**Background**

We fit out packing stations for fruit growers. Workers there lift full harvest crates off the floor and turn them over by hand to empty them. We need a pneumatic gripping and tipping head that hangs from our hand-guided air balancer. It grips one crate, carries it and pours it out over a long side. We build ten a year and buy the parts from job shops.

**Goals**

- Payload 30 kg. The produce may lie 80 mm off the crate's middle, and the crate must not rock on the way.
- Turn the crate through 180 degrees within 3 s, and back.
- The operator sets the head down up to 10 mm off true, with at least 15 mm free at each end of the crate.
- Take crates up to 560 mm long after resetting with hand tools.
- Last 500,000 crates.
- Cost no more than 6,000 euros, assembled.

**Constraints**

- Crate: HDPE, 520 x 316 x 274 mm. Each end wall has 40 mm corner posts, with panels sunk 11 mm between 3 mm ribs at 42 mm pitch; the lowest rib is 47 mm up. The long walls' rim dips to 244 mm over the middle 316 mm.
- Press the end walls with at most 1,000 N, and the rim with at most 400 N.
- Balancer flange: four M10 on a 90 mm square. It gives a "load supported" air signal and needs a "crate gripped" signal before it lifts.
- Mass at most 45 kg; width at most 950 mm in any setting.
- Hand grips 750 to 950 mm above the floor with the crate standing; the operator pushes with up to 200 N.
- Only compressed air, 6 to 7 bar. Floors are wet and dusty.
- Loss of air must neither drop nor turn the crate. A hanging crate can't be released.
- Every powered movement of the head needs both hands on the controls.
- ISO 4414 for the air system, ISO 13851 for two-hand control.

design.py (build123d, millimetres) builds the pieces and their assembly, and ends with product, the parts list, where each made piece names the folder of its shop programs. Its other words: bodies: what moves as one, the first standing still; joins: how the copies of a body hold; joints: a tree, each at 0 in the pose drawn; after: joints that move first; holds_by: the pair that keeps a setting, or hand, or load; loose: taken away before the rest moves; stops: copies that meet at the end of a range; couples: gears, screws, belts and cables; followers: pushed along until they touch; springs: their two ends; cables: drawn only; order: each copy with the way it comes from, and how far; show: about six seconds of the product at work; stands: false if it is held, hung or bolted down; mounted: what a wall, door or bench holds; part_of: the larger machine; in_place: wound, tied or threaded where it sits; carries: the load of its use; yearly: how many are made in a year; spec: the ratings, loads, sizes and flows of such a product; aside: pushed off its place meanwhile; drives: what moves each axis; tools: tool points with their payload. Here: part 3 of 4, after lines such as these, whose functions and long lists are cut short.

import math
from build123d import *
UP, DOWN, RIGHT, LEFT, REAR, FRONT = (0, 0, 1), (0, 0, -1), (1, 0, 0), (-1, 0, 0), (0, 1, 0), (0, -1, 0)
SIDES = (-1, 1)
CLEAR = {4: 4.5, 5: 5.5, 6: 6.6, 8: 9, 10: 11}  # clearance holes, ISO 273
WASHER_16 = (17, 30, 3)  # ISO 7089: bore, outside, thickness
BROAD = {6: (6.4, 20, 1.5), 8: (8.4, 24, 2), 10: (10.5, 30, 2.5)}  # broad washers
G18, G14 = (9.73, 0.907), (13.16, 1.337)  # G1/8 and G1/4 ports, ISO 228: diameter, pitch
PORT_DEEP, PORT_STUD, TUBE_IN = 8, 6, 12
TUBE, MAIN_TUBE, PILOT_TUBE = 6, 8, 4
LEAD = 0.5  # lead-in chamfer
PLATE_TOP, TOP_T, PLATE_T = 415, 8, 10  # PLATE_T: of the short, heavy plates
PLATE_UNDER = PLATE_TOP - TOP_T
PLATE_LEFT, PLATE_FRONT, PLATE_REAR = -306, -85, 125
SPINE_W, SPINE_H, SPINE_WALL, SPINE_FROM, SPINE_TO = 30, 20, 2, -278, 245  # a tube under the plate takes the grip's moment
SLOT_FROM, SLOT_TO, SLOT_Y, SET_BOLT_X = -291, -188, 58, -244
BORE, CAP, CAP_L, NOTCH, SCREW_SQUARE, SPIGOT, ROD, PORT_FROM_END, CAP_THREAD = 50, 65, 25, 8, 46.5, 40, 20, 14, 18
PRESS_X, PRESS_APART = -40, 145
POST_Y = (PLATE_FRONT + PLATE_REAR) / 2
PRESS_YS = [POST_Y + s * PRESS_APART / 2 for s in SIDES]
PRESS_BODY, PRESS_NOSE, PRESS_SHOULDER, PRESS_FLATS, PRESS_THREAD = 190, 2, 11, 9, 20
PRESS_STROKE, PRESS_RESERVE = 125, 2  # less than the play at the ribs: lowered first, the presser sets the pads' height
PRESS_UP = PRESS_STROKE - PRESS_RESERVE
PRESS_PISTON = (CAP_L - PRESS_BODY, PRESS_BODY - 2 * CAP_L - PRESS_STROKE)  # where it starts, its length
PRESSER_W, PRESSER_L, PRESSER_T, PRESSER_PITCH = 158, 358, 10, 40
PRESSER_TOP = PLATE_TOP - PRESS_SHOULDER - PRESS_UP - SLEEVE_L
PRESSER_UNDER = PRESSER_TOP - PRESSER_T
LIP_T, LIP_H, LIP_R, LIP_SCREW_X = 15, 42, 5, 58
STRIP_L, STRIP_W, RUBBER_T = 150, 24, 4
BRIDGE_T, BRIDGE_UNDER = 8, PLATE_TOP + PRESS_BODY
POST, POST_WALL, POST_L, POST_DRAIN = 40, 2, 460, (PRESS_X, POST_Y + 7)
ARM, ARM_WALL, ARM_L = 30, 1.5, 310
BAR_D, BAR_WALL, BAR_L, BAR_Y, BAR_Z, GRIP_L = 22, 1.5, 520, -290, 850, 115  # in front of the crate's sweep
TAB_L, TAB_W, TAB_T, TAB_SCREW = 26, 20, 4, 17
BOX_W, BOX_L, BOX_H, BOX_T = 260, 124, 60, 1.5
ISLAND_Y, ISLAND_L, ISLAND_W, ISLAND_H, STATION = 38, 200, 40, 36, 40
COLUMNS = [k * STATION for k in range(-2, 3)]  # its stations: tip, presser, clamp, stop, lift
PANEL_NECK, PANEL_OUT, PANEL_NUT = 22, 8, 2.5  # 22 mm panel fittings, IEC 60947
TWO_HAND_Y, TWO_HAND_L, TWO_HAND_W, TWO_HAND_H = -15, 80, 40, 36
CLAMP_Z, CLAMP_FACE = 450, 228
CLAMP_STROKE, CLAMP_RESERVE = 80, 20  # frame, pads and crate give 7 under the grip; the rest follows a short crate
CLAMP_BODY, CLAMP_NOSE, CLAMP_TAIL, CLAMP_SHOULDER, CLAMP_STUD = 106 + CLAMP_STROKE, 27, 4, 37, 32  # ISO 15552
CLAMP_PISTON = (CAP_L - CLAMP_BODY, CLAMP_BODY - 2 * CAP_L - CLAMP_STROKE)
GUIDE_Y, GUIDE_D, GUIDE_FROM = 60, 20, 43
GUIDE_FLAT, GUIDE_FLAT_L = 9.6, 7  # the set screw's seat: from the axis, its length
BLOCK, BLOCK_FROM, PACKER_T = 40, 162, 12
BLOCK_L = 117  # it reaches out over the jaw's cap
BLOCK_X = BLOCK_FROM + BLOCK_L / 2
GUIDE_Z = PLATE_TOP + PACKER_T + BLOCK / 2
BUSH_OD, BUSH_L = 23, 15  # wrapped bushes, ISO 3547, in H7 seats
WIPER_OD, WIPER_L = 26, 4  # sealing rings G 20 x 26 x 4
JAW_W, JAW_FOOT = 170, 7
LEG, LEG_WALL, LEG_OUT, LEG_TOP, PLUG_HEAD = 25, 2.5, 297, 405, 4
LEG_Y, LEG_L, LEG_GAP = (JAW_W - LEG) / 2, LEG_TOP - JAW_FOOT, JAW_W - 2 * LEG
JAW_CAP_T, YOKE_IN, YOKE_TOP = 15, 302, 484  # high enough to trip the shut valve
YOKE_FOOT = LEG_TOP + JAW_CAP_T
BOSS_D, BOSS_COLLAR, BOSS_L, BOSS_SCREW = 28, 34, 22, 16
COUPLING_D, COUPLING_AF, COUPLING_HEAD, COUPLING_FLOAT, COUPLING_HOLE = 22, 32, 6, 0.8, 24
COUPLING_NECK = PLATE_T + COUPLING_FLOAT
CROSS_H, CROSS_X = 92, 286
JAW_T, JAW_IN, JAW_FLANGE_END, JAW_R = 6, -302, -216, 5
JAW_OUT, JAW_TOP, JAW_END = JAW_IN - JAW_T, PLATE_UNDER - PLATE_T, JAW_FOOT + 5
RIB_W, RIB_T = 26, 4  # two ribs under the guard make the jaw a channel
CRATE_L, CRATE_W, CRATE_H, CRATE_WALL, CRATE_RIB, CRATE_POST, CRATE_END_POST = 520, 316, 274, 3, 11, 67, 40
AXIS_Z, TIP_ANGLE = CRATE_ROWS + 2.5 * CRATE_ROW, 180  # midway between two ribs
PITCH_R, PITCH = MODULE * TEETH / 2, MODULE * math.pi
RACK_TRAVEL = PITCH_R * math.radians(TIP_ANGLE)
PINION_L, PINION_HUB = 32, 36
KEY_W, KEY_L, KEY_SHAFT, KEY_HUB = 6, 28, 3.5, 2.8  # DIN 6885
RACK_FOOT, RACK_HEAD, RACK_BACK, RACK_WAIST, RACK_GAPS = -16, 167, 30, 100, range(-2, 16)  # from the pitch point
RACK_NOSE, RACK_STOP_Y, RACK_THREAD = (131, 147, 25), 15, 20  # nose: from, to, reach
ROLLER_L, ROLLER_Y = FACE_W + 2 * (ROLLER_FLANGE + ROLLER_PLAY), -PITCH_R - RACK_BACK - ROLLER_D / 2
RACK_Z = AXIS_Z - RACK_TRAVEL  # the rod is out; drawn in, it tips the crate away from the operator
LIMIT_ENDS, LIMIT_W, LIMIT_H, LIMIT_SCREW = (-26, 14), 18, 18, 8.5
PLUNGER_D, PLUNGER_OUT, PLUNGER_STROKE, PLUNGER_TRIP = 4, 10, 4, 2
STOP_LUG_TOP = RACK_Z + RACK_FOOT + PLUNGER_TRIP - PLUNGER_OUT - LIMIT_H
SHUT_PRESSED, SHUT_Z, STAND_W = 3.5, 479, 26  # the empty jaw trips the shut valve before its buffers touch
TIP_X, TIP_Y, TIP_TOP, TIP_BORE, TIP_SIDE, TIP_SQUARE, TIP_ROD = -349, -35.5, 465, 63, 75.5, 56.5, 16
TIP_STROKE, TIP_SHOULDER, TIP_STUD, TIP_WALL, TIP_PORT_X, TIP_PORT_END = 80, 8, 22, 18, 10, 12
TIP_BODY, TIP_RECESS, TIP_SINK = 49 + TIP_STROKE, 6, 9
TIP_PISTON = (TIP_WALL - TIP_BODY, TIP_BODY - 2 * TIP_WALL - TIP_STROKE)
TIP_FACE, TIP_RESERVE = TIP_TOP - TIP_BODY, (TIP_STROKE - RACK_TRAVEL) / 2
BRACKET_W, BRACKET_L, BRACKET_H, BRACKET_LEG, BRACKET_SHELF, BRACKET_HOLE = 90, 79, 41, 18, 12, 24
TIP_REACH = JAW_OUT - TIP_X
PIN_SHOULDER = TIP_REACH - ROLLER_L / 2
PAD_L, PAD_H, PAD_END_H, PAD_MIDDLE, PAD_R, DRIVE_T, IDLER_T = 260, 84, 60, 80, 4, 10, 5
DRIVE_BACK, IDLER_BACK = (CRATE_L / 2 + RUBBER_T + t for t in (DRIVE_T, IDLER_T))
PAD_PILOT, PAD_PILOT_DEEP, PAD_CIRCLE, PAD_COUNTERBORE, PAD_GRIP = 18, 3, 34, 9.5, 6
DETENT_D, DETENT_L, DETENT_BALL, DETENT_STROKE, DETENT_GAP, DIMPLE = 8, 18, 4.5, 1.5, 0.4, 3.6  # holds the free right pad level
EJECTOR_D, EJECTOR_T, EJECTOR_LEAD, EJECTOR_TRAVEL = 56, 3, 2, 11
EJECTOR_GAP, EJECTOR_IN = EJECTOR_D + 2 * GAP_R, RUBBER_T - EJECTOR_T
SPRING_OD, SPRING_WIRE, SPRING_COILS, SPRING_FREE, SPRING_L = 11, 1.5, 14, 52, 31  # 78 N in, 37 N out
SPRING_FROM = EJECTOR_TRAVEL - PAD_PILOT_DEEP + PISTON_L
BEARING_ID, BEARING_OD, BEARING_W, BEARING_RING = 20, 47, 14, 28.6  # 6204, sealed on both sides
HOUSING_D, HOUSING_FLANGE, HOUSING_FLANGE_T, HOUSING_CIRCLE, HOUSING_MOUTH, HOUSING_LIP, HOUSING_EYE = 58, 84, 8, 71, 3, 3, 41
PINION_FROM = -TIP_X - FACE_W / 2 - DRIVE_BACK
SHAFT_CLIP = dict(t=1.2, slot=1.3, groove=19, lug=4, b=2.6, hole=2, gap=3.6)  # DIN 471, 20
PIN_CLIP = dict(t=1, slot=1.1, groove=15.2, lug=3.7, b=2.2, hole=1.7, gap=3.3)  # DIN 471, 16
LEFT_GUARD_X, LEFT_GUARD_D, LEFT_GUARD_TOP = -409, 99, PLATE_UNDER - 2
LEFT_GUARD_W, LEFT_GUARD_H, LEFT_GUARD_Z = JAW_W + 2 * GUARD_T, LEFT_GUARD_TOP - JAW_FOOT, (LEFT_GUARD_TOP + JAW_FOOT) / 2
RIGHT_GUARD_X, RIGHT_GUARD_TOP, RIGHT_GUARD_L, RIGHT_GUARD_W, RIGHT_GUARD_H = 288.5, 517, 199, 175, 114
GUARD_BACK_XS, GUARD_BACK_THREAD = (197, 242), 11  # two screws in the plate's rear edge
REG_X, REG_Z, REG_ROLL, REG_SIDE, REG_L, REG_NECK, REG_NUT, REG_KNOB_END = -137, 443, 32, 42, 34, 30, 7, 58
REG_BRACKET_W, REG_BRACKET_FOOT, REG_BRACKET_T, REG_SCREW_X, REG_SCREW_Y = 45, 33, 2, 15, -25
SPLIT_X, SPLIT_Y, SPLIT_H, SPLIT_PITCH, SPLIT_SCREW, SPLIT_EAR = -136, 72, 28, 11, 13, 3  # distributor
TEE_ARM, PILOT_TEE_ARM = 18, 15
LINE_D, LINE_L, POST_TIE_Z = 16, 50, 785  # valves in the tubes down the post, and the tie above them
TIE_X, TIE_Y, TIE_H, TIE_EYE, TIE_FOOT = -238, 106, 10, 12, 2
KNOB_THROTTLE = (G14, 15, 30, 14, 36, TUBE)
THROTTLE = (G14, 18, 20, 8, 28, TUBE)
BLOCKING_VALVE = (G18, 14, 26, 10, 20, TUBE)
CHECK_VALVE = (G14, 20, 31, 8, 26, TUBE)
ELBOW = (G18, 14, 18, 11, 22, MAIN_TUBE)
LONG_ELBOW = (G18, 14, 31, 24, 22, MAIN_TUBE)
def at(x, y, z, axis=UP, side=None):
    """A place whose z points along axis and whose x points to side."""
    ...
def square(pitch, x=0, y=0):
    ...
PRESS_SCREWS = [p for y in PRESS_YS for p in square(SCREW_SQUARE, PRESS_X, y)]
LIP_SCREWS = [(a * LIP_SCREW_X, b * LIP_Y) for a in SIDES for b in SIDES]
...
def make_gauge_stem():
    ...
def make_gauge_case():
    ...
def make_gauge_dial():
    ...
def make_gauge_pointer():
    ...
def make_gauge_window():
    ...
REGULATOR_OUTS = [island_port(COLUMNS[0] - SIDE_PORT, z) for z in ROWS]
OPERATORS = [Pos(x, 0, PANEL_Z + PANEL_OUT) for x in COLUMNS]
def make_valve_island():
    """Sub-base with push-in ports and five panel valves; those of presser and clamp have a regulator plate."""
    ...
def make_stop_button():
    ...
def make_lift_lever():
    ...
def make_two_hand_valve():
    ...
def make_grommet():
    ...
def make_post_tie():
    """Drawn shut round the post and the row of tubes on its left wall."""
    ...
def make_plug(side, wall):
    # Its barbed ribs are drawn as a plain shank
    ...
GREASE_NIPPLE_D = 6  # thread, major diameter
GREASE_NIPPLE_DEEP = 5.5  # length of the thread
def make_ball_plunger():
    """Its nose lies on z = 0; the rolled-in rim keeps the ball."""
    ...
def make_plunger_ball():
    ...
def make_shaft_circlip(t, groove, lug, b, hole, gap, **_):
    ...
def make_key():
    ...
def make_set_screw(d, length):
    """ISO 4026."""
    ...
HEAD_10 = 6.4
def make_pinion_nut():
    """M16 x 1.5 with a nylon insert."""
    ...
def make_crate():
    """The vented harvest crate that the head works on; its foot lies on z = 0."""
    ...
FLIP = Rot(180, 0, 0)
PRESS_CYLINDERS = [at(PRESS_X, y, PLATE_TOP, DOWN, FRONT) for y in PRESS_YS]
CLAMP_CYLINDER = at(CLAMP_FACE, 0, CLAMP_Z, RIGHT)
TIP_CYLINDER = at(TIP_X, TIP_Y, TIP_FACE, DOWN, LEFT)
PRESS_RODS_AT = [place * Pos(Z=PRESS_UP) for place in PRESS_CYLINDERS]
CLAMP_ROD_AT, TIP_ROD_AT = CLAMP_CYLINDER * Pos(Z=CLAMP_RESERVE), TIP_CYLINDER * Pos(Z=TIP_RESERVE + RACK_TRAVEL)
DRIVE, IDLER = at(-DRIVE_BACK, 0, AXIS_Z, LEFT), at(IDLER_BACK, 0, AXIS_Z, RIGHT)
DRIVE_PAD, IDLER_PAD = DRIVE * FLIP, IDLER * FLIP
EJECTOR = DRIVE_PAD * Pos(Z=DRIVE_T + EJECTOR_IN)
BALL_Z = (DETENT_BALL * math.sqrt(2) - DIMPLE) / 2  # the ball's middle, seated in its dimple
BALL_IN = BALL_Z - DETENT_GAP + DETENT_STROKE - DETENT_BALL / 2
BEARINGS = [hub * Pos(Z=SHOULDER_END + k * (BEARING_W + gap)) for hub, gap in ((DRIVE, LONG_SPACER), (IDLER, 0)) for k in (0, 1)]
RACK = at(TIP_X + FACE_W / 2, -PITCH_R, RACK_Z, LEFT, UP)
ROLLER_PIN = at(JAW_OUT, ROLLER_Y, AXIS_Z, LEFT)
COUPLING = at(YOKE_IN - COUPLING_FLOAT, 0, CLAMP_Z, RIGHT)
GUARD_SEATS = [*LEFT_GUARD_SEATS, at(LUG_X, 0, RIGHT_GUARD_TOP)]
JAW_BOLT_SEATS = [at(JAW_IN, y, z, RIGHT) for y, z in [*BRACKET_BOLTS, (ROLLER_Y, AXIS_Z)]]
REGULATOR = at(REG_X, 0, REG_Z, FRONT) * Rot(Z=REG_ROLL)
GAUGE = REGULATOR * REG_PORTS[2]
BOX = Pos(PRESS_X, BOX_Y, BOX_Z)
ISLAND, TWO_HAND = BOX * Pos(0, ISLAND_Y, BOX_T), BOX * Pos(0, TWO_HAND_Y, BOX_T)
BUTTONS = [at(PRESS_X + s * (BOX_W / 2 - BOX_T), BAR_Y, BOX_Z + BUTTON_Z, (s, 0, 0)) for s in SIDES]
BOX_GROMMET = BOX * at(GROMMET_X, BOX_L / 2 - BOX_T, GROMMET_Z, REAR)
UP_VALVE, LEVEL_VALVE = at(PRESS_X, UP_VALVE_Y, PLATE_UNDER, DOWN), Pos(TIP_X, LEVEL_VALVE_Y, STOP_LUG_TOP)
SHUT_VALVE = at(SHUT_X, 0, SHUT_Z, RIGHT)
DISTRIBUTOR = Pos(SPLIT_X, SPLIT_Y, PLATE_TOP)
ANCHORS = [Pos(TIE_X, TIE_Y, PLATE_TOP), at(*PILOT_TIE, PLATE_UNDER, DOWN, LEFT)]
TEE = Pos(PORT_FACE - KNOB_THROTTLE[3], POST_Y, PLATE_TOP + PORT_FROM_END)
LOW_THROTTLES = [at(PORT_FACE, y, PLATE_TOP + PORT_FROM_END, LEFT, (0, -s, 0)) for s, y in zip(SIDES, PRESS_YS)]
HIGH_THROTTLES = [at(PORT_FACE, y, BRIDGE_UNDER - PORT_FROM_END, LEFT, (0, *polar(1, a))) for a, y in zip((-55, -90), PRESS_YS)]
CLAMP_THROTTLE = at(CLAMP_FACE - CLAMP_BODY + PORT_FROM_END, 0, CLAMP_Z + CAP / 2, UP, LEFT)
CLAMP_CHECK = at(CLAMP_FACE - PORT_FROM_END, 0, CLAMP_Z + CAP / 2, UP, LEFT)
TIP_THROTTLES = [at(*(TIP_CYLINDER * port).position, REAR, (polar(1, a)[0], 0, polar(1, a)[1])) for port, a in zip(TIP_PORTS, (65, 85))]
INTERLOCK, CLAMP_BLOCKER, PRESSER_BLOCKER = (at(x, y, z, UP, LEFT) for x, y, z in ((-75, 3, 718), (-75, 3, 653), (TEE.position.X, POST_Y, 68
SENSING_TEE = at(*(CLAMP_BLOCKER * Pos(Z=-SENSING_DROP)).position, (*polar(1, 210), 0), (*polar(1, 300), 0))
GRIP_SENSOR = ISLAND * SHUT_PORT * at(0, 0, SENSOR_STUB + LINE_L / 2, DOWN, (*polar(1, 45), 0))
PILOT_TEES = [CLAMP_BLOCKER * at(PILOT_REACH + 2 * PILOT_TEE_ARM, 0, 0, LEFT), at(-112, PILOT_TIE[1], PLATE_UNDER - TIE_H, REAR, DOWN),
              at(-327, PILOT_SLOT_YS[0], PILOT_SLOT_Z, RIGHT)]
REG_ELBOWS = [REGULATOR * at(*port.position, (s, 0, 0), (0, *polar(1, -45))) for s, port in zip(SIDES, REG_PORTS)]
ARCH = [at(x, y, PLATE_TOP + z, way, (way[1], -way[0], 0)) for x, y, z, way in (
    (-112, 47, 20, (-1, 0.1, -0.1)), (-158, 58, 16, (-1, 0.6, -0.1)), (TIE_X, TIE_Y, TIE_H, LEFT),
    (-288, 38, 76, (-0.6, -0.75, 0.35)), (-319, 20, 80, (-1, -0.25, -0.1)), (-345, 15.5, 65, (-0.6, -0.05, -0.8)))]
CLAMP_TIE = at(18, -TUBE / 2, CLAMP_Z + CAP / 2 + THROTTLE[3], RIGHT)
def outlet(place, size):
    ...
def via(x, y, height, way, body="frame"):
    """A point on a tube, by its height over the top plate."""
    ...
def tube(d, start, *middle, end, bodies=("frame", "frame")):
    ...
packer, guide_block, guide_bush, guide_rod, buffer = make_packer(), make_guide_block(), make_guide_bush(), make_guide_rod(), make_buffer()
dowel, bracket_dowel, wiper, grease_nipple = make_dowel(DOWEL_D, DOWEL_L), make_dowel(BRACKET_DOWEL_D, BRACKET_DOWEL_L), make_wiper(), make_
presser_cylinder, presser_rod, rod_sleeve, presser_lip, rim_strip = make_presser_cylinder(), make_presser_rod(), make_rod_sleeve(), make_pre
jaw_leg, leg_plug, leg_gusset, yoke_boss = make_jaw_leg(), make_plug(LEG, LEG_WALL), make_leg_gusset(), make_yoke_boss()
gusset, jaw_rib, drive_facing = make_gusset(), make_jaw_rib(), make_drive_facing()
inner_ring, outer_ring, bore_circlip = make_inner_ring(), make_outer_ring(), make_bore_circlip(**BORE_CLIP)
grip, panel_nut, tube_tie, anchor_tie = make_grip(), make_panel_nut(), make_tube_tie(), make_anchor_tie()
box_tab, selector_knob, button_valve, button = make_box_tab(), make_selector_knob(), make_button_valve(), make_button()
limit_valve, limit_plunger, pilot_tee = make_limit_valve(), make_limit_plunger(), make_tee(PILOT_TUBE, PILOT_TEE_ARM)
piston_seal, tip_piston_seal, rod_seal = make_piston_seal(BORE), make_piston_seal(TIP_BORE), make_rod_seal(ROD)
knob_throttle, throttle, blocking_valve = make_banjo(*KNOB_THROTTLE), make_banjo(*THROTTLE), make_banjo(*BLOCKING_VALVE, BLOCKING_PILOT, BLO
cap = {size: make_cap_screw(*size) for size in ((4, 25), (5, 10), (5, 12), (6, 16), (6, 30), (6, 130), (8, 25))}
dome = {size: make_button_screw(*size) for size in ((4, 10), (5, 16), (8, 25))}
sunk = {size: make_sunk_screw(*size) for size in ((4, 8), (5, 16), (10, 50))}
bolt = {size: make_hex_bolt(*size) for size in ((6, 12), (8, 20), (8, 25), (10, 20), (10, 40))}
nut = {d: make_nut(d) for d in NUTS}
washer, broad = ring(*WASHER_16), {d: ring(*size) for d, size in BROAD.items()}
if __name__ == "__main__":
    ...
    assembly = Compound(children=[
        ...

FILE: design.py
        at(CLAMP_FACE, 0, PLATE_TOP, RIGHT) * make_cylinder_lug(),  # Cylinder lug-1
        Pos(CLAMP_FACE + PLATE_T, 0, SHUT_Z) * make_valve_stand(),  # Valve stand-1
        at(SPINE_FROM, 0, PLATE_UNDER - SPINE_H / 2, RIGHT) * make_spine(),  # Spine-1
        *[Pos(BLOCK_X, s * GUIDE_Y, PLATE_TOP) * packer for s in SIDES],  # Packer
        *[Pos(BLOCK_X, s * GUIDE_Y, PLATE_TOP + PACKER_T) * guide_block for s in SIDES],  # Guide block
        *[at(x, s * GUIDE_Y, GUIDE_Z, RIGHT) * guide_bush for s in SIDES for x in (BLOCK_FROM + WIPER_L + LEAD, BLOCK_FROM + BLOCK_L - LEAD - BUSH_L)],  # Guide bush
        *[at(BLOCK_FROM, s * GUIDE_Y, GUIDE_Z, RIGHT) * wiper for s in SIDES],  # Wiper
        *[at(x, y, PLATE_TOP + PACKER_T, DOWN) * grease_nipple for x, y in NIPPLES],  # Grease nipple
        *[Pos(x, y, PLATE_UNDER) * dowel for x, y in GUIDE_DOWELS],  # Dowel
        *[at(x, y, PLATE_UNDER, DOWN) * cap[6, 30] for x, y in GUIDE_SCREWS],  # Block screw
        CLAMP_CYLINDER * make_clamp_cylinder(),  # Clamp cylinder-1
        CLAMP_ROD_AT * make_clamp_rod(),  # Clamp rod-1
        *[CLAMP_ROD_AT * groove * piston_seal for groove in piston_grooves(*CLAMP_PISTON)],  # Clamp piston seal
        CLAMP_CYLINDER * gland(CLAMP_NOSE) * rod_seal,  # Clamp rod seal-1
        *[CLAMP_CYLINDER * Pos(x, y, PLATE_T) * cap[8, 25] for x, y in square(SCREW_SQUARE)],  # Clamp cylinder screw
        at(RIGHT_GUARD_X, 0, RIGHT_GUARD_TOP, DOWN) * make_right_guard(),  # Right guard-1
        *[at(x, RIGHT_GUARD_W / 2, PLATE_TOP - TOP_T / 2, REAR) * dome[4, 10] for x in GUARD_BACK_XS],  # Guard back screw

        *[Pos(LEG_OUT - LEG / 2, s * LEG_Y, JAW_FOOT) * jaw_leg for s in SIDES],  # Jaw leg
        *[Pos(LEG_OUT - LEG / 2, s * LEG_Y, JAW_FOOT) * leg_plug for s in SIDES],  # Leg plug
        Pos(YOKE_IN, 0, LEG_TOP) * make_jaw_cap(),  # Jaw cap-1
        *[at(LEG_OUT, y, LEG_TOP, FRONT) * leg_gusset for y in (JAW_T - LEG_GAP / 2, LEG_GAP / 2)],  # Leg gusset
        at(YOKE_IN, 0, YOKE_FOOT, RIGHT) * make_yoke(),  # Yoke-1
        *[at(YOKE_IN, s * GUIDE_Y, GUIDE_Z, RIGHT, UP) * yoke_boss for s in SIDES],  # Yoke boss
        at(CROSS_X, 0, AXIS_Z, RIGHT) * make_cross_plate(),  # Cross plate-1
        *[at(GUIDE_FROM, s * GUIDE_Y, GUIDE_Z, RIGHT, UP) * guide_rod for s in SIDES],  # Guide rod
        *[Pos(YOKE_IN + BOSS_SCREW, s * GUIDE_Y, GUIDE_Z + GUIDE_FLAT + 8) * make_set_screw(6, 8) for s in SIDES],  # Rod set screw
        *[at(YOKE_IN, s * GUIDE_Y, GUIDE_Z, LEFT) * buffer for s in SIDES],  # Buffer
        COUPLING * make_coupling_sleeve(),  # Coupling sleeve-1
        COUPLING * FLIP * washer,  # Coupling washer-1
        COUPLING * FLIP * Pos(Z=WASHER_16[2]) * nut[16],  # Coupling nut-1

        at(JAW_OUT, 0, AXIS_Z, RIGHT) * make_jaw_plate(),  # Jaw plate-1
        Pos(SET_BOLT_X, 0, JAW_TOP) * make_jaw_flange(),  # Jaw flange-1
        *[at(JAW_IN, y, JAW_TOP, FRONT) * gusset for y in (JAW_T - JAW_W / 2, JAW_W / 2)],  # Gusset
        *[at(JAW_OUT, y, JAW_TOP, FRONT) * jaw_rib for y in (RIB_T - JAW_W / 2, JAW_W / 2)],  # Jaw rib
        Pos(JAW_OUT, TIP_Y, STOP_LUG_TOP - PLATE_T) * make_stop_lug(),  # Stop lug-1
        *[Pos(SET_BOLT_X, s * SLOT_Y, PLATE_TOP) * broad[10] for s in SIDES],  # Setting washer
        *[Pos(SET_BOLT_X, s * SLOT_Y, PLATE_TOP + BROAD[10][2]) * bolt[10, 20] for s in SIDES],  # Setting bolt
        *[seat * broad[8] for seat in JAW_BOLT_SEATS],  # Jaw washer
        *[seat * Pos(Z=BROAD[8][2]) * bolt[8, 25] for seat in JAW_BOLT_SEATS],  # Jaw bolt
        at(LEFT_GUARD_X, 0, LEFT_GUARD_Z, RIGHT) * make_left_guard(),  # Left guard-1
        *[seat * broad[6] for seat in GUARD_SEATS],  # Guard washer
        *[seat * Pos(Z=BROAD[6][2]) * bolt[6, 12] for seat in GUARD_SEATS],  # Guard screw

        Pos(TIP_X, TIP_Y, TIP_FACE) * make_cylinder_bracket(),  # Cylinder bracket-1
        *[at(JAW_IN, y, z, LEFT) * bracket_dowel for y, z in BRACKET_DOWELS],  # Bracket dowel
        TIP_CYLINDER * make_tip_cylinder(),  # Tip cylinder-1
        Pos(TIP_X, TIP_Y, TIP_TOP - TIP_RECESS) * make_tip_cylinder_cap(),  # Tip cylinder cap-1
        TIP_ROD_AT * make_tip_rod(),  # Tip rod-1
        *[TIP_ROD_AT * groove * tip_piston_seal for groove in piston_grooves(*TIP_PISTON)],  # Tip piston seal
        TIP_CYLINDER * gland(0) * make_rod_seal(TIP_ROD),  # Tip rod seal-1
        *[Pos(x, y, TIP_TOP - TIP_SINK) * cap[6, 130] for x, y in square(TIP_SQUARE, TIP_X, TIP_Y)],  # Tip cylinder screw
        RACK * make_rack(),  # Rack-1
        Pos(TIP_X, TIP_Y, RACK_Z + RACK_HEAD) * nut[12],  # Rack nut-1
        Pos(TIP_X, RACK_STOP_Y - PITCH_R, TIP_FACE - BRACKET_SHELF - RACK_TRAVEL - HEAD_10) * bolt[10, 40],  # Stop screw-1
        Pos(TIP_X, RACK_STOP_Y - PITCH_R, RACK_Z + RACK_NOSE[1]) * nut[10],  # Stop nut-1
        Pos(TIP_X, TIP_Y, RACK_Z + RACK_FOOT - HEAD_10) * bolt[10, 40],  # Stop screw-2
        at(TIP_X, TIP_Y, STOP_LUG_TOP - PLATE_T, DOWN) * nut[10],  # Stop nut-2
        ROLLER_PIN * make_roller_pin(),  # Roller pin-1
        ROLLER_PIN * Pos(Z=PIN_SHOULDER) * make_roller(),  # Roller-1
        ROLLER_PIN * Pos(Z=PIN_GROOVE) * make_shaft_circlip(**PIN_CLIP),  # Roller circlip-1
        DRIVE * make_drive_housing(),  # Drive housing-1
        DRIVE * make_drive_shaft(),  # Drive shaft-1
        BEARINGS[0] * Pos(Z=BEARING_W) * make_long_spacer(),  # Long spacer-1
        BEARINGS[1] * Pos(Z=BEARING_W) * make_short_spacer(),  # Short spacer-1
        DRIVE * at(BEARING_ID / 2 - KEY_SHAFT, 0, KEY_AT, RIGHT, UP) * make_key(),  # Key-1
        DRIVE * Pos(Z=PINION_FROM) * make_pinion(),  # Pinion-1
        DRIVE * Pos(Z=PINION_FROM + PINION_L) * washer,  # Pinion washer-1
        DRIVE * Pos(Z=PINION_FROM + PINION_L + WASHER_16[2]) * make_pinion_nut(),  # Pinion nut-1
        IDLER * make_idler_housing(),  # Idler housing-1
        IDLER * make_idler_shaft(),  # Idler shaft-1
        IDLER * Pos(Z=IDLER_GROOVE) * make_shaft_circlip(**SHAFT_CLIP),  # Idler circlip-1
        *[place * inner_ring for place in BEARINGS],  # Bearing inner ring
        *[place * outer_ring for place in BEARINGS],  # Bearing outer ring
        *[place * FLIP * bore_circlip for place in BEARINGS[1:3]],  # Bore circlip
        *[hub * at(x, y, seat - HOUSING_FLANGE_T, DOWN) * cap[6, 16] for hub, seat in ((DRIVE, DRIVE_SEAT), (IDLER, IDLER_SEAT)) for x, y in HOUSING_SCREWS],  # Housing screw
        DRIVE_PAD * make_drive_pad(),  # Drive pad-1
        *[DRIVE_PAD * Pos(POST_Y, 0, DRIVE_T) * Rot(Z=turn) * drive_facing for turn in (0, 180)],  # Drive facing
        *[DRIVE_PAD * Pos(x, y, DRIVE_T) * sunk[5, 16] for x, y in PAD_SCREWS],  # Pad screw
        DRIVE * Pos(Z=SPRING_FROM) * make_ejector_spring(),  # Ejector spring-1
        EJECTOR * FLIP * make_ejector_piston(),  # Ejector piston-1
        EJECTOR * make_ejector_disc(),  # Ejector disc-1
        EJECTOR * Pos(Z=EJECTOR_T) * sunk[4, 8],  # Ejector screw-1
        IDLER_PAD * make_idler_pad(),  # Idler pad-1
        IDLER_PAD * Pos(POST_Y, 0, IDLER_T) * make_idler_facing(),  # Idler facing-1
        *[IDLER_PAD * Pos(x, y, PAD_GRIP) * cap[5, 12] for x, y in IDLER_SCREWS],  # Idler pad screw
        IDLER * at(*DETENT, DETENT_GAP, DOWN) * make_ball_plunger(),  # Ball plunger-1
        IDLER * Pos(*DETENT, BALL_Z) * make_plunger_ball(),  # Plunger ball-1

        *[place * presser_cylinder for place in PRESS_CYLINDERS],  # Presser cylinder
        *[place * presser_rod for place in PRESS_RODS_AT],  # Presser rod
        *[place * groove * piston_seal for place in PRESS_RODS_AT for groove in piston_grooves(*PRESS_PISTON)],  # Presser piston seal
        *[place * gland(PRESS_NOSE) * rod_seal for place in PRESS_CYLINDERS],  # Presser rod seal
        *[at(x, y, PLATE_UNDER, DOWN) * cap[8, 25] for x, y in PRESS_SCREWS],  # Presser cylinder screw
        *[Pos(PRESS_X, y, PRESSER_TOP) * rod_sleeve for y in PRESS_YS],  # Rod sleeve
        Pos(0, POST_Y, PRESSER_UNDER) * make_presser_plate(),  # Presser plate-1
        *[at(PRESS_X, y, PRESSER_UNDER, DOWN) * sunk[10, 50] for y in PRESS_YS],  # Presser screw
        *[at(0, POST_Y + s * PRESSER_L / 2, PRESSER_UNDER, (0, -s, 0), (s, 0, 0)) * presser_lip for s in SIDES],  # Presser lip
        *[Pos(x, POST_Y + y, PRESSER_TOP) * dome[8, 25] for x, y in LIP_SCREWS],  # Lip screw
        *[at(0, POST_Y + s * (PRESSER_L / 2 - LIP_T - STRIP_W / 2), PRESSER_UNDER, DOWN) * rim_strip for s in SIDES],  # Rim strip

        Pos(PRESS_X, POST_Y, BRIDGE_UNDER) * make_bridge(),  # Bridge-1
        *[Pos(x, y, BRIDGE_UNDER + BRIDGE_T) * bolt[8, 20] for x, y in PRESS_SCREWS],  # Bridge bolt
        Pos(PRESS_X, POST_Y, PLATE_TOP) * make_post(),  # Post-1
        Pos(PRESS_X, POST_Y, PLATE_TOP + POST_L) * make_carrier_flange(),  # Carrier flange-1
        at(PRESS_X, POST_Y - POST / 2, BAR_Z, FRONT) * make_arm(),  # Arm-1
        at(PRESS_X, POST_Y - POST / 2 - ARM_L, BAR_Z, REAR) * make_plug(ARM, ARM_WALL),  # Arm plug-1
        at(PRESS_X - BAR_L / 2, BAR_Y, BAR_Z, RIGHT) * make_handlebar(),  # Handlebar-1
        *[at(PRESS_X + s * (BAR_L / 2 - GRIP_L), BAR_Y, BAR_Z, (s, 0, 0)) * grip for s in SIDES],  # Grip
        *[BOX * at(s * ARM / 2, y, 0, DOWN, (s, 0, 0)) * box_tab for y in (ISLAND_Y, TWO_HAND_Y) for s in SIDES],  # Box tab
        BOX * make_valve_box(),  # Valve box-1
        BOX * Pos(Z=BOX_H) * make_box_cover(),  # Box cover-1
        BOX_GROMMET * make_grommet(),  # Grommet-1

        ISLAND * make_valve_island(),  # Valve island-1
        *[ISLAND * place * selector_knob for place in OPERATORS[:3]],  # Selector knob
        ISLAND * OPERATORS[3] * make_stop_button(),  # Stop button-1
        ISLAND * OPERATORS[4] * make_lift_lever(),  # Lift lever-1
        TWO_HAND * make_two_hand_valve(),  # Two-hand valve-1
        *[BOX * at(x, y, -TAB_T, DOWN) * dome[5, 16] for x, y in VALVE_SCREWS],  # Valve screw
        *[place * button_valve for place in BUTTONS],  # Button valve
        *[place * Pos(Z=PANEL_OUT) * button for place in BUTTONS],  # Thumb button
        *[place * Pos(Z=BOX_T) * panel_nut for place in BUTTONS],  # Panel nut
        *[BOX * Pos(x, ISLAND_Y, BOX_H + BOX_T) * panel_nut for x in COLUMNS],  # Panel nut
        INTERLOCK * make_line_valve(False),  # Interlock valve-1
        CLAMP_BLOCKER * make_line_valve(True),  # Clamp blocking valve-1
        PRESSER_BLOCKER * make_line_valve(True),  # Presser blocking valve-1
        GRIP_SENSOR * make_line_valve(False, PILOT_TUBE),  # Grip sensor valve-1
        SENSING_TEE * make_tee(TUBE, TEE_ARM, PILOT_TUBE),  # Sensing tee-1
        *[place * limit_valve for place in (UP_VALVE, LEVEL_VALVE)],  # Limit valve
        *[place * limit_plunger for place in (UP_VALVE, LEVEL_VALVE * Pos(Z=-PLUNGER_TRIP))],  # Limit plunger
        SHUT_VALVE * limit_valve,  # Shut valve-1
        SHUT_VALVE * limit_plunger,  # Shut plunger-1
        *[place * Pos(s * LIMIT_SCREW, 0, LIMIT_H) * cap[4, 25] for place in (UP_VALVE, LEVEL_VALVE, SHUT_VALVE) for s in SIDES],  # Limit screw
        *[place * pilot_tee for place in PILOT_TEES],  # Pilot tee
        Pos(PRESS_X, POST_Y, POST_TIE_Z) * make_post_tie(),  # Post tie-1

        Pos(REG_X, 0, PLATE_TOP) * make_regulator_bracket(),  # Regulator bracket-1
        *[Pos(x, y, PLATE_TOP + REG_BRACKET_T) * cap[5, 10] for x, y in REG_SCREWS],  # Regulator screw
        REGULATOR * make_regulator(),  # Regulator-1
        REGULATOR * make_regulator_knob(),  # Regulator knob-1
        REGULATOR * Pos(Z=REG_BRACKET_T) * make_regulator_nut(),  # Regulator nut-1
        GAUGE * make_gauge_stem(),  # Gauge stem-1
        GAUGE * make_gauge_case(),  # Gauge case-1
        GAUGE * make_gauge_dial(),  # Gauge dial-1
        GAUGE * make_gauge_pointer(),  # Gauge pointer-1
        GAUGE * make_gauge_window(),  # Gauge window-1
        REG_ELBOWS[0] * make_banjo(*ELBOW),  # Inlet elbow-1
        REG_ELBOWS[1] * make_banjo(*LONG_ELBOW),  # Outlet elbow-1
        *[place * knob_throttle for place in LOW_THROTTLES],  # Lower flow control
        *[place * throttle for place in HIGH_THROTTLES],  # Upper flow control
        *[place * blocking_valve for place in TIP_THROTTLES],  # Tip flow control
        CLAMP_THROTTLE * make_banjo(*THROTTLE, CLAMP_BRANCH),  # Clamp flow control-1
        CLAMP_CHECK * make_banjo(*CHECK_VALVE, CHECK_PILOT),  # Check valve-1
        TEE * make_tee(TUBE, TEE_ARM),  # Tee-1
        DISTRIBUTOR * make_distributor(),  # Distributor-1
        *[Pos(x, y, PLATE_TOP + SPLIT_EAR) * dome[4, 10] for x, y in SPLIT_SCREWS],  # Fitting screw
        *[place * anchor_tie for place in ANCHORS],  # Anchor tie
        *[place * Pos(0, TIE_EYE, TIE_FOOT) * dome[4, 10] for place in ANCHORS],  # Fitting screw
        *[place * tube_tie for place in (CLAMP_TIE, ARCH[3], ARCH[5] * Rot(Z=180))],  # Tube tie

        Pos(Y=POST_Y) * make_crate(),  # Crate-1
    ])


def copies(name, first, last=None):
    """Copies 1 to first, or first to last."""
    return [f"{name}-{k}" for k in (range(first, last + 1) if last else range(1, first + 1))]


def put(names, way=None, travel=40):
    step = {"put": [names] if isinstance(names, str) else names}
    return {**step, "from": tuple(way), "travel": travel} if way else step


def group(name, *steps):
    return {"group": name, "steps": steps}


def made(material, finish, *names, **more):
    return {name: {"folder": name.lower().replace(" ", "_"), "material": material, "finish": finish, **more} for name in names}


def bought(name, material, finish, grams, *threads, **more):
    return {"bought": name, "material": material, "finish": finish, "grams": grams, **({"threads": threads} if threads else {}), **more}


def thread(place, d, pitch, length, male=False):
    """It runs from the place against the place's z."""
    return {"male": male, "d": d, "pitch": pitch, "from": tuple(place.position), "to": tuple((place * Pos(Z=-length)).position)}


def cylinder_threads(length):
    faces = at(0, 0, 0), at(0, 0, -length, DOWN, LEFT)
    return [*(thread(face * Pos(x, y), 8, 1.25, CAP_THREAD) for face in faces for x, y in square(SCREW_SQUARE)),
            *(thread(face * at(0, CAP / 2, -PORT_FROM_END, REAR), *G14, PORT_DEEP) for face in faces)]


def fitting(name, size, grams):
    # The taper thread is drawn parallel, and the outlet, which swivels, is drawn fixed
    return bought(name, "brass", "nickel", grams, thread(Pos(), *size[0], PORT_STUD, True))


def cylinder(name, k=1):
    return [f"{name} cylinder-{k}", f"{name} rod-{k}", f"{name} rod seal-{k}", *copies(f"{name} piston seal", 2 * k - 1, 2 * k)]


def bearing(k):
    return [f"Bearing inner ring-{k}", f"Bearing outer ring-{k}"]


FRAME_STEEL = "structural steel S355"
GREY, WHITE = "#8a8d94 paint", "#f1f0e8 paint"
CLAMP_UNIT = "ISO 15552 air cylinder 50 x 80, 1178 N out and 990 N in at 6 bar"
PRESS_UNIT = "short-build profile air cylinder 50 x 125, inside thread M10, 0.6 to 10 bar, 1178 N at 6 bar"
TIP_UNIT = "compact air cylinder 63 x 80, outside thread M12 x 1.25, 1870 N at 6 bar"
ISLAND_UNIT = ("pneumatic valve island: latching 3/2 stop and exhaust valve, three detented 5/2 selector valves, two with a regulator plate, "
               "spring-centred 5/3 lever valve, silenced exhausts, 10 bar")
BUTTON_UNIT = "pneumatic push-button valve 3/2, closed at rest, 22 mm, 4 mm push-in ports, 10 bar"
LIMIT_UNIT = "miniature pneumatic plunger valve 3/2, closed at rest, spring return, 4 mm push-in ports, 10 bar"
SHUT_UNIT = "miniature pneumatic plunger valve 3/2, open at rest, spring return, 4 mm push-in ports, 10 bar"
DETENT_UNIT = "ball plunger M8 x 18, socket, steel with an acetal ball, 15 to 30 N"
REG_UNIT = "miniature relieving air pressure regulator G1/8 with locking knob, 0.2 to 2 bar, inlet 10 bar"
GAUGE_UNIT = "regulator gauge with a snap-on window, 39 case, 0 to 2.5 bar, G1/8"
GAUGE_PARTS = ["Gauge stem-1", "Gauge case-1", "Gauge dial-1", "Gauge pointer-1", "Gauge window-1"]
OPERATOR_PARTS = [*copies("Selector knob", 3), "Lift lever-1"]
CLAMP_OPEN = CLAMP_STROKE - CLAMP_RESERVE
CRATE_OUT = 360  # it leaves the open jaws to the front
LENGTH_RANGE = [SLOT_FROM - SET_BOLT_X - (CLEAR[10] - 10) / 2, PLATE_LEFT - TIP_X - TIP_SIDE / 2]

BODIES = {
    "frame": ["Top plate-1"],
    "left jaw": ["Jaw plate-1", "Jaw flange-1", *copies("Gusset", 2), *copies("Jaw rib", 2), "Stop lug-1", *copies("Setting washer", 2), *copies("Setting bolt", 2),
                 *copies("Jaw washer", 3), *copies("Jaw bolt", 3), "Left guard-1", *copies("Guard washer", 4), *copies("Guard screw", 4), "Cylinder bracket-1",
                 *copies("Bracket dowel", 2), "Tip cylinder-1", "Tip cylinder cap-1", "Tip rod seal-1", *copies("Tip cylinder screw", 4), *copies("Tip flow control", 2),
                 *copies("Tube tie", 2, 3), "Pilot tee-3", "Limit valve-2", *copies("Limit screw", 3, 4), "Stop screw-2", "Stop nut-2", "Roller pin-1", "Roller circlip-1",
                 "Drive housing-1", *copies("Bearing outer ring", 2), "Bore circlip-1", *copies("Housing screw", 4)],
    "left pad": ["Drive shaft-1", *copies("Bearing inner ring", 2), "Long spacer-1", "Short spacer-1", "Key-1", "Pinion-1", "Pinion washer-1", "Pinion nut-1",
                 "Drive pad-1", *copies("Drive facing", 2), *copies("Pad screw", 6), "Ejector spring-1"],
    "ejector": ["Ejector piston-1", "Ejector disc-1", "Ejector screw-1"],
    "crate": ["Crate-1"],
    "rack": ["Rack-1", "Tip rod-1", *copies("Tip piston seal", 2), "Rack nut-1", "Stop screw-1", "Stop nut-1"],
    "roller": ["Roller-1"],
    "right jaw": ["Yoke-1", "Jaw cap-1", *copies("Jaw leg", 2), *copies("Leg gusset", 2), *copies("Leg plug", 2), *copies("Yoke boss", 2), "Cross plate-1", *copies("Guide rod", 2),
                  *copies("Rod set screw", 2), *copies("Buffer", 2), "Clamp rod-1", *copies("Clamp piston seal", 2), "Coupling sleeve-1", "Coupling washer-1", "Coupling nut-1",
                  "Idler housing-1", *copies("Bearing outer ring", 3, 4), "Bore circlip-2", *copies("Housing screw", 5, 8), "Ball plunger-1"],
    "right pad": ["Idler shaft-1", *copies("Bearing inner ring", 3, 4), "Idler circlip-1", "Idler pad-1", "Idler facing-1", *copies("Idler pad screw", 2)],
    "ball": ["Plunger ball-1"],
    "presser": ["Presser plate-1", *copies("Presser rod", 2), *copies("Presser piston seal", 4), *copies("Rod sleeve", 2), *copies("Presser screw", 2), *copies("Presser lip", 2),
                *copies("Lip screw", 4), *copies("Rim strip", 2)],
    "up plunger": ["Limit plunger-1"],
    "level plunger": ["Limit plunger-2"],
    "shut plunger": ["Shut plunger-1"],
}

product = {
    "name": "Pneumatic crate gripping and tipping head",
    "yearly": 10,
    "part_of": "hand-guided pneumatic manipulator",
    "stands": False,
    "mounted": ["Carrier flange-1"],
    "pieces": {
        **made(FRAME_STEEL, GREY, "Top plate", "Spine", "Cylinder lug", "Valve stand", "Post", "Carrier flange", "Arm", "Handlebar", "Box tab"),
        **made(FRAME_STEEL, GREY, "Jaw leg", "Leg gusset", "Jaw cap", "Yoke", "Yoke boss", "Cross plate", "Jaw plate", "Jaw rib", "Jaw flange", "Gusset"),
        **made("steel DC01", "black paint", "Regulator bracket"),
        **made("aluminium 5052-H32", WHITE, "Left guard", "Right guard", "Valve box", "Box cover"),
        **made("aluminium 6061-T6", "aluminium", "Packer", "Guide block", "Cylinder bracket", "Drive housing", "Idler housing", "Presser plate", "Presser lip", "Bridge"),
        **made("aluminium 6061-T6", "aluminium", "Drive pad", "Idler pad", "Ejector disc"),
        **made("steel C45", "blackened steel", "Pinion", "Roller pin"),
        **made("steel C45", "zinc steel", "Drive shaft", "Idler shaft"),
        **made("hardened shaft steel", "chrome", "Guide rod"),
        **made("free-cutting steel 11SMnPb30", "blackened steel", "Long spacer", "Short spacer"),
        **made("stainless steel 303", "stainless steel", "Rod sleeve", "Ejector piston"),
        **made("stainless steel 304", "stainless steel", "Ejector spring"),
        **made("phosphor bronze", "bronze", "Roller"),
        **made(FRAME_STEEL, GREY, "Stop lug", threads=[thread(Pos(-TIP_REACH, 0, PLATE_T), 10, 1.5, PLATE_T)]),
        **made("steel C45", "blackened steel", "Rack", threads=[thread(RACK_HOLES[0], 12, 1.25, RACK_THREAD), thread(RACK_HOLES[1], 10, 1.5, RACK_NOSE[1] - RACK_NOSE[0])]),
        **made("free-cutting steel 11SMnPb30", "blackened steel", "Coupling sleeve", threads=[thread(FLIP, 16, 1.5, COUPLING_NECK + COUPLING_HEAD)]),
        **made("rubber NBR", "black rubber", "Drive facing", "Idler facing", "Rim strip", "Buffer"),
        "Clamp cylinder": bought(CLAMP_UNIT, "aluminium", "anodised aluminium", 1050, *cylinder_threads(CLAMP_BODY)),
        "Clamp rod": bought(CLAMP_UNIT, "chromed steel C45", "chrome", 570, thread(Pos(Z=CLAMP_SHOULDER + CLAMP_STUD), 16, 1.5, CLAMP_STUD, True)),
        "Presser cylinder": bought(PRESS_UNIT, "aluminium", "anodised aluminium", 950, *cylinder_threads(PRESS_BODY)),
        "Presser rod": bought(PRESS_UNIT, "chromed steel C45", "chrome", 470, thread(Pos(Z=PRESS_SHOULDER), 10, 1.5, PRESS_THREAD)),
        "Tip cylinder": bought(TIP_UNIT, "aluminium", "anodised aluminium", 950, *[thread(port, *G18, PORT_DEEP) for port in TIP_PORTS]),
        "Tip cylinder cap": bought(TIP_UNIT, "aluminium", "black paint", 28),
        "Tip rod": bought(TIP_UNIT, "stainless steel", "stainless steel", 300, thread(Pos(Z=TIP_SHOULDER + TIP_STUD), 12, 1.25, TIP_STUD, True)),
        **{f"{name} {part} seal": bought(unit, "TPU", "#2f8f6f rubber", grams)
           for name, unit in (("Clamp", CLAMP_UNIT), ("Presser", PRESS_UNIT), ("Tip", TIP_UNIT)) for part, grams in (("piston", 3), ("rod", 1.5))},
        "Valve island": bought(ISLAND_UNIT, "aluminium", "anodised aluminium", 850, *[thread(at(x, 0, 0, DOWN), 5, 0.8, 12) for x in VALVE_SCREW_XS],
                               *[thread(place, PANEL_NECK, 1, PANEL_OUT, True) for place in OPERATORS]),
        "Selector knob": bought(ISLAND_UNIT, "PA6", "black plastic", 4),
        "Stop button": bought("snap-on mushroom head, 40 mm, for a 22 mm panel valve", "PA6", "red plastic", 15),
        "Lift lever": bought(ISLAND_UNIT, "PA6", "black plastic", 5),
        "Two-hand valve": bought("pneumatic two-hand control valve, ISO 13851 type IIIA, 4 mm push-in ports, 3 to 8 bar", "PA6-GF30", "black plastic", 90,
                                 *[thread(at(x, 0, 0, DOWN), 5, 0.8, 12) for x in VALVE_SCREW_XS]),
        "Interlock valve": bought("in-line air-piloted valve 3/2, closed at rest, 6 mm tube, 4 mm pilot, 10 bar", "PBT", "black plastic", 25),
        "Clamp blocking valve": bought("in-line air-piloted blocking valve 2/2 with release button, closed at rest, 6 mm tube, 4 mm pilot, 10 bar", "PBT", "black plastic", 25),
        "Presser blocking valve": bought("in-line air-piloted blocking valve 2/2 with release button, closed at rest, 6 mm tube, 4 mm pilot, 10 bar", "PBT", "black plastic", 25),
        "Grip sensor valve": bought("pneumatic pressure-decay valve 3/2, open under 0.3 bar at its pilot, 4 mm push-in ports, 2 to 8 bar", "PBT", "black plastic", 25),
        "Limit valve": bought(LIMIT_UNIT, "PA6-GF30", "black plastic", 18),
        "Limit plunger": bought(LIMIT_UNIT, "stainless steel", "stainless steel", 2),
        "Shut valve": bought(SHUT_UNIT, "PA6-GF30", "black plastic", 18),
        "Shut plunger": bought(SHUT_UNIT, "stainless steel", "stainless steel", 2),
        "Button valve": bought(BUTTON_UNIT, "PA6", "black plastic", 45, thread(Pos(Z=PANEL_OUT), PANEL_NECK, 1, PANEL_OUT, True)),
        "Thumb button": bought(BUTTON_UNIT, "PA6", "green plastic", 2),
        "Panel nut": bought("hex lock nut M22x1, 26 across flats, 2.5 high", "brass", "nickel", 4.7, thread(Pos(Z=PANEL_NUT), PANEL_NECK, 1, PANEL_NUT)),
        "Regulator": bought(REG_UNIT, "PA6-GF30", "black plastic", 95, *[thread(port, *G18, PORT_DEEP + 3) for port in REG_PORTS], thread(Pos(Z=14), REG_NECK, 1.5, 14, True)),
        "Regulator knob": bought(REG_UNIT, "acetal (POM)", "black plastic", 12),
        "Regulator nut": bought("regulator ring nut M30x1.5", "acetal (POM)", "black plastic", 4.5, thread(Pos(Z=REG_NUT), REG_NECK, 1.5, REG_NUT)),
        "Gauge stem": bought(GAUGE_UNIT, "brass", "brass", 23, thread(Pos(), *G18, PORT_DEEP, True)),
        "Gauge case": bought(GAUGE_UNIT, "mild steel S235", "black paint", 47),
        "Gauge dial": bought(GAUGE_UNIT, "aluminium", "white paint", 1.5),
        "Gauge pointer": bought(GAUGE_UNIT, "aluminium", "black paint", 0.15),
        "Gauge window": bought(GAUGE_UNIT, "acrylic", "clear", 2.8),
        "Inlet elbow": fitting("metal push-in elbow R1/8 taper with sealant, 8 mm tube, 10 bar", ELBOW, 22),
        "Outlet elbow": fitting("long metal push-in elbow R1/8 taper with sealant, 8 mm tube, 10 bar", LONG_ELBOW, 32),
        "Lower flow control": fitting("banjo meter-out flow control with knob R1/4 taper with sealant, 6 mm tube, 10 bar", KNOB_THROTTLE, 45),
        "Upper flow control": fitting("banjo meter-out flow control R1/4 taper with sealant, 6 mm tube, 10 bar", THROTTLE, 40),
        "Tip flow control": fitting("banjo blocking valve 2/2 with meter-out flow control and release button R1/8 taper with sealant, 6 mm tube, 4 mm pilot, 10 bar", BLOCKING_VALVE, 40),
        "Clamp flow control": fitting("banjo meter-out flow control R1/4 taper with sealant, 6 mm tube, with a 4 mm branch, 10 bar", THROTTLE, 44),
        "Check valve": fitting("pilot-operated check valve with two-way flow control R1/4 taper with sealant, 6 mm tube, 4 mm pilot, 10 bar", CHECK_VALVE, 70),
        "Tee": bought("push-in tee, 6 mm tube, 10 bar", "PBT", "black plastic", 7),
        "Pilot tee": bought("push-in tee, 4 mm tube, 10 bar", "PBT", "black plastic", 4),
        "Sensing tee": bought("push-in reducing tee, 6 mm tube with a 4 mm branch, 10 bar", "PBT", "black plastic", 7),
        "Distributor": bought("push-in distributor, three 6 mm tubes, 10 bar", "PBT", "black plastic", 16),
        "Tube tie": bought("nylon tie for two 6 mm tubes, 2.5 wide", "PA6", "natural white nylon", 0.3, flexible=True),
        "Anchor tie": bought("nylon tie with a screw foot M4, 2.5 wide", "PA6", "natural white nylon", 0.8),
        "Post tie": bought("nylon tie, 4.8 wide", "PA6", "natural white nylon", 1.2, flexible=True),
        "Grommet": bought("rubber grommet for an 8 mm hole in 1.5 mm sheet, bore 4.4", "rubber", "black rubber", 0.6),
        "Grip": bought("rubber hand grip for a 22 mm bar", "rubber", "black rubber", 45),
        "Leg plug": bought("square insert foot for 25 x 2.5 tube", "polyethylene", "black plastic", 3),
        "Arm plug": bought("square insert for 30 x 1.5 tube", "polyethylene", "black plastic", 4.5),
        "Wiper": bought("sealing ring G 20 x 26 x 4, NBR on a steel ring", "rubber NBR", "black rubber", 1.8),
        "Grease nipple": bought("grease nipple M6, DIN 71412 A, straight", "zinc steel", "zinc steel", 3.1, thread(at(0, 0, -GREASE_NIPPLE_DEEP, DOWN), GREASE_NIPPLE_D, 1, GREASE_NIPPLE_DEEP, True)),
        "Ball plunger": bought(DETENT_UNIT, "mild steel", "blackened steel", 5.39, thread(Pos(), DETENT_D, 1.25, DETENT_L, True)),
        "Plunger ball": bought(DETENT_UNIT, "acetal (POM)", "white plastic", 0.07),
        "Guide bush": bought("wrapped composite bush 20 x 23 x 15", "mild steel strip with sintered bronze and PTFE lining", "tin-plated steel", 11.4),
        "Bearing inner ring": {"bought": "BEARING 6204"},
        "Bearing outer ring": {"bought": "BEARING 6204"},
        "Bore circlip": bought("bore circlip DIN 472 47 x 1.75, groove 49.5 x 1.85", "spring steel", "blackened spring steel", 6.5, flexible=True),
        "Idler circlip": bought("shaft circlip DIN 471 20 x 1.2, groove 19 x 1.3", "spring steel", "blackened spring steel", 1.3, flexible=True),
        "Roller circlip": bought("shaft circlip DIN 471 16 x 1, groove 15.2 x 1.1", "spring steel", "blackened spring steel", 0.7, flexible=True),
        "Key": bought("parallel key DIN6885 A 6 x 6 x 28, steel C45", "steel C45", "bright steel", 7.5),
        "Dowel": {"bought": "ISO2338 6x30"},
        "Bracket dowel": {"bought": "ISO2338 4x16"},
        "Setting washer": bought("large or penny washer ISO7093 M10, 30 x 2.5, zinc steel", "mild steel", "zinc steel", 12.2),
        "Jaw washer": bought("large or penny washer ISO7093 M8, 24 x 2, zinc steel", "mild steel", "zinc steel", 6.2),
        "Guard washer": bought("large or penny washer M6, 20 x 1.5, zinc steel", "mild steel", "zinc steel", 3.3),
        **{name: {"bought": size, "finish": "zinc steel"} for name, size in {
            "Coupling washer": "ISO7089 M16", "Pinion washer": "ISO7089 M16",
            "Block screw": "ISO4762 M6x30", "Clamp cylinder screw": "ISO4762 M8x25", "Presser cylinder screw": "ISO4762 M8x25", "Limit screw": "ISO4762 M4x25",
            "Tip cylinder screw": "ISO4762 M6x130", "Housing screw": "ISO4762 M6x16", "Idler pad screw": "ISO4762 M5x12", "Regulator screw": "ISO4762 M5x10",
            "Presser screw": "ISO10642 M10x50", "Pad screw": "ISO10642 M5x16", "Ejector screw": "ISO10642 M4x8",
            "Guard screw": "ISO4017 M6x12", "Guard back screw": "ISO7380 M4x10", "Lip screw": "ISO7380 M8x25",
            "Valve screw": "ISO7380 M5x16", "Fitting screw": "ISO7380 M4x10", "Rod set screw": "ISO4026 M6x8",
            "Setting bolt": "ISO4017 M10x20", "Jaw bolt": "ISO4017 M8x25", "Stop screw": "ISO4017 M10x40", "Bridge bolt": "ISO4017 M8x20",
            "Coupling nut": "ISO4035 M16x1.5", "Pinion nut": "ISO10511 M16x1.5", "Rack nut": "ISO4035 M12x1.25", "Stop nut": "ISO4035 M10"}.items()},
        "Crate": bought("vented harvest crate 520 x 316 x 274", "HDPE", "#dc2c20 plastic", 1600, prop=True),
    },
    "bodies": BODIES,
    # Screws are 8.8 or better and go in with medium threadlocker, except on guards and settings. The jaw bolts take 24 N m
    # on bare faces, and the setting bolts 45 N m. The roller pin is shifted in its hole to set the rack's backlash.
    "joins": [
        # MAG welds; their beads aren't drawn
        ["Cylinder lug-1", "Top plate-1", "weld"],  # in the tenon's slot, from below, and at both ends; the cylinder's seat stays free
        ["Valve stand-1", "Cylinder lug-1", "weld"],  # on top and at both ends
        ["Spine-1", "Top plate-1", "weld"],  # stitched on both sides, in full at its ends; the plate is straightened before it is drilled
        *[[name, "Post-1", "weld"] for name in ("Top plate-1", "Carrier flange-1", "Arm-1")],
        *[[name, "Arm-1", "weld"] for name in ("Handlebar-1", *copies("Box tab", 4))],
        *[[name, "Jaw plate-1", "weld"] for name in ("Jaw flange-1", "Stop lug-1", *copies("Gusset", 2), *copies("Jaw rib", 2))],  # the ribs from outside, ground flush
        ["Stop lug-1", "Jaw rib-1", "weld"],  # above and below, on both sides of the relief
        *[[name, "Jaw flange-1", "weld"] for name in copies("Gusset", 2)],  # welded round their ends, with the toes ground to a smooth blend
        *[[name, "Yoke-1", "weld"] for name in ("Jaw cap-1", *copies("Yoke boss", 2))],
        *[[name, "Jaw cap-1", "weld"] for name in copies("Jaw leg", 2) + copies("Leg gusset", 2)],
        *[[f"Leg gusset-{k}", f"Jaw leg-{k}", "weld"] for k in (1, 2)],
        *[[name, "Cross plate-1", "weld"] for name in copies("Jaw leg", 2)],
        *[[name, f"Guide block-{k // 2 + 1}", "press"] for k, name in enumerate(copies("Guide bush", 4))],
        *[[f"{name}-{k}", f"{seat}-{k}", "press"] for name, seat in (("Wiper", "Guide block"), ("Guide rod", "Yoke boss")) for k in (1, 2)],
        *[[name, "Top plate-1", "press"] for name in copies("Dowel", 2)],
        *[[name, "Jaw plate-1", "press"] for name in copies("Bracket dowel", 2)],
        *[[f"Bearing inner ring-{k}", f"{side} shaft-1", "press"] for k, side in enumerate(("Drive", "Drive", "Idler", "Idler"), 1)],
        *[[f"Bearing outer ring-{k}", f"{side} housing-1", "press"] for k, side in enumerate(("Drive", "Idler", "Idler"), 2)],
        *[[f"Leg plug-{k}", f"Jaw leg-{k}", "press"] for k in (1, 2)],
        ["Arm plug-1", "Arm-1", "press"], ["Post tie-1", "Post-1", "tie"],
        *[[name, "Handlebar-1", "press"] for name in copies("Grip", 2)],
        *[[name, "Drive pad-1", "glue"] for name in copies("Drive facing", 2)], ["Idler facing-1", "Idler pad-1", "glue"],
        *[[f"Buffer-{k}", f"Yoke boss-{k}", "glue"] for k in (1, 2)],
        *[[name, "Presser plate-1", "glue"] for name in copies("Rim strip", 2)],
        # Within bought units. Knobs, buttons and pointer move as sold, but are drawn fixed
        ["Regulator knob-1", "Regulator-1", "snap"], ["Tip cylinder cap-1", "Tip cylinder-1", "snap"],
        ["Gauge case-1", "Gauge stem-1", "crimp"], ["Gauge dial-1", "Gauge case-1", "press"], ["Gauge pointer-1", "Gauge dial-1", "press"], ["Gauge window-1", "Gauge case-1", "snap"],
        *[[name, "Valve island-1", "snap"] for name in (*OPERATOR_PARTS, "Stop button-1")],
        *[[f"Thumb button-{k}", f"Button valve-{k}", "snap"] for k in (1, 2)],
    ],
    "joints": [
        {"name": "clamp", "type": "slide", "on": "frame", "moves": "right jaw", "at": [BLOCK_X, -GUIDE_Y, GUIDE_Z], "axis": RIGHT, "range": [-CLAMP_RESERVE, CLAMP_OPEN]},
        {"name": "presser", "type": "slide", "on": "frame", "moves": "presser", "at": [PRESS_X, PRESS_YS[0], PLATE_TOP], "axis": UP, "range": [-PRESS_RESERVE, PRESS_UP]},
        {"name": "length", "type": "slide", "on": "frame", "moves": "left jaw", "at": [SET_BOLT_X, 0, PLATE_UNDER], "axis": RIGHT, "range": LENGTH_RANGE,
         "after": {"clamp": CLAMP_OPEN, "presser": PRESS_UP}, "holds_by": ["Setting washer-1", "Top plate-1"]},
        {"name": "tip", "type": "hinge", "on": "left jaw", "moves": "left pad", "at": [JAW_IN, 0, AXIS_Z], "axis": LEFT, "range": [0, TIP_ANGLE],
         "after": {"presser": PRESS_UP}},
        {"name": "rack", "type": "slide", "on": "left jaw", "moves": "rack", "at": [TIP_X, TIP_Y, TIP_FACE], "axis": UP, "range": [0, RACK_TRAVEL]},
        {"name": "roller", "type": "hinge", "on": "left jaw", "moves": "roller", "at": [TIP_X, ROLLER_Y, AXIS_Z], "axis": RIGHT},
        {"name": "idler", "type": "hinge", "on": "right jaw", "moves": "right pad", "at": [YOKE_IN, 0, AXIS_Z], "axis": LEFT,
         "after": {"clamp": CLAMP_OPEN}, "holds_by": ["Plunger ball-1", "Idler pad-1"]},
        {"name": "ball", "type": "slide", "on": "right jaw", "moves": "ball", "at": [IDLER_BACK, DETENT[0], AXIS_Z], "axis": RIGHT, "range": [-BALL_IN, DETENT_STROKE - BALL_IN]},
        {"name": "ejector", "type": "slide", "on": "left pad", "moves": "ejector", "at": [-DRIVE_BACK, 0, AXIS_Z], "axis": RIGHT, "range": [-EJECTOR_IN, EJECTOR_TRAVEL],
         "after": {"clamp": CLAMP_OPEN}, "holds_by": "load"},  # the clamped crate holds it in against its spring
        {"name": "up plunger", "type": "slide", "on": "frame", "moves": "up plunger", "at": tuple(UP_VALVE.position), "axis": UP, "range": [0, PLUNGER_STROKE]},
        {"name": "shut plunger", "type": "slide", "on": "frame", "moves": "shut plunger", "at": tuple(SHUT_VALVE.position), "axis": LEFT, "range": [0, PLUNGER_STROKE]},
        {"name": "level plunger", "type": "slide", "on": "left jaw", "moves": "level plunger", "at": tuple(LEVEL_VALVE.position), "axis": UP,
         "range": [PLUNGER_TRIP - PLUNGER_STROKE, PLUNGER_TRIP]},
        {"name": "crate", "type": "slide", "on": "ejector", "moves": "crate", "at": [-CRATE_L / 2, 0, AXIS_Z], "axis": FRONT, "range": [0, CRATE_OUT], "loose": True,
         "after": {"clamp": CLAMP_OPEN, "presser": PRESS_UP, "ejector": EJECTOR_TRAVEL}},
    ],
    "followers": [
        {"joint": "ball", "between": ["Plunger ball-1", "Idler pad-1"], "toward": -1},
        {"joint": "up plunger", "between": ["Limit plunger-1", "Presser plate-1"], "toward": -1},
        {"joint": "shut plunger", "between": ["Shut plunger-1", "Yoke-1"], "toward": -1},
        {"joint": "level plunger", "between": ["Limit plunger-2", "Rack-1"], "toward": 1},
    ],
    "springs": [{"copy": "Ejector spring-1", "from": ["ejector", [-DRIVE_BACK - SPRING_FROM, 0, AXIS_Z]], "to": ["left pad", [-DRIVE_BACK - SPRING_FROM - SPRING_L, 0, AXIS_Z]]}],
    "stops": [
        {"joint": "length", "at": LENGTH_RANGE[0], "between": ["Setting bolt-1", "Top plate-1"]},
        {"joint": "length", "at": LENGTH_RANGE[1], "between": ["Tip cylinder-1", "Top plate-1"]},
        {"joint": "tip", "at": 0, "between": ["Rack-1", "Stop screw-2"]},
        {"joint": "tip", "at": TIP_ANGLE, "between": ["Stop screw-1", "Cylinder bracket-1"]},
    ],
    "couples": [
        {"follows": "rack", "drive": "tip", "ratio": RACK_TRAVEL / TIP_ANGLE, "between": ["Rack-1", "Pinion-1"]},
        {"follows": "roller", "drive": "rack", "friction": True, "between": ["Roller-1", "Rack-1"]},
    ],
    "drives": [
        # Of 990 N at 6 bar, the seals and the greased bushes (friction 0.08 to 0.04) leave this much at the pad
        {"joint": "clamp", "by": ["Clamp cylinder-1", "Clamp rod-1"], "rated": 630, "peak": 750, "speed": 80},
        # Upward, at 1.5 bar: 495 N, less 198 for the seals and 33 for its weight. Both cylinders work together, but one is named
        {"joint": "presser", "by": ["Presser cylinder-1", "Presser rod-1"], "rated": 185, "peak": 264, "speed": 150},
        {"joint": "tip", "by": ["Tip cylinder-1", "Tip rod-1"], "rated": 30, "peak": 43, "speed": 75},  # 1750 N on the 25 mm pitch radius
    ],
    "tools": [{"on": "Drive pad-1", "at": [0, POST_Y, AXIS_Z], "payload_kg": 30}],
    # Air is the only supply: 6 to 7 bar, up to 80 normal litres a minute, from the balancer's filter and lockable shut-off valve into
    # the island's 8 mm port. Its first station is the stop valve, which shuts the supply and vents the island; so does a lock-out.
    # The selectors only choose a direction. Clamp, tip and presser move only while both thumb buttons are held. Still open: once the air
    # shut in behind the clamp's piston or below the presser's has leaked away, the selector alone shuts the jaw or lowers the plate.
    #   signal:  island -> both thumb buttons -> two-hand valve -> clamp's blocking valve, up valve, level valve
    #   clamp:   regulator plate (sets the grip, 6 bar at most) -> selector -> check valve on the front port (close);
    #            selector -> interlock valve -> blocking valve -> rear port and the check valve's pilot (open).
    #            The blocking valve keeps the rear chamber charged, so the open jaw stays open and closes against its throttle.
    #            The balancer's "load supported" signal pilots the interlock valve: a hanging crate can't be let go.
    #   tip:     selector -> blocking valve on the lower port (over), on the upper port (back). The up valve pilots both, only with
    #            the presser raised; at all other times, and when the supply or a tube fails, they lock the crate where it is.
    #   presser: regulator plate (1.5 bar) -> selector -> blocking valve -> tee -> both lower ports (up);
    #            that plate -> regulator (0.8 bar) -> selector -> distributor -> both upper ports (down).
    #            The level valve pilots the blocking valve, so the presser rises and comes down only on a level crate.
    #   lift:    the lever's two 4 mm ports raise and lower the balancer, which takes up a load only on the "clamp shut" signal:
    #            the port beside the clamp's (selector on close) -> grip sensor valve -> shut valve -> balancer. The clamp's rear chamber pilots the first
    #            valve, which opens under 0.3 bar: only then is the grip full and the check valve shut, however early the buttons are let go.
    #            A jaw that closes on nothing trips the shut valve, which cuts the signal. The balancer's own tube starts there.
    # The clamp's check valve keeps the grip without air, and has no button. The blocking valves have one each, for faults, with the stop valve shut.
    # All ports are throttled on the way out, the clamp's front port also on the way in.
    # The tubes are polyurethane, and bend to no less than 2.5 diameters.
    "cables": [
        tube(MAIN_TUBE, ISLAND * REGULATOR_OUTS[0], via(-160, -25, 300, (-0.15, 0.45, -1)), via(-186, 30, 158, (-0.2, 0.3, -1)), via(-193, 45, 90, (0.1, 0.05, -1)),
             end=outlet(REG_ELBOWS[0], ELBOW)),
        tube(MAIN_TUBE, outlet(REG_ELBOWS[1], LONG_ELBOW), via(-143, 40, 113, (-0.5, -0.2, 1)), via(-161, 22, 162, (-0.15, -0.3, 1)), via(-150, -12, 310, (0.1, -0.35, 1)),
             end=ISLAND * REGULATOR_OUTS[1]),
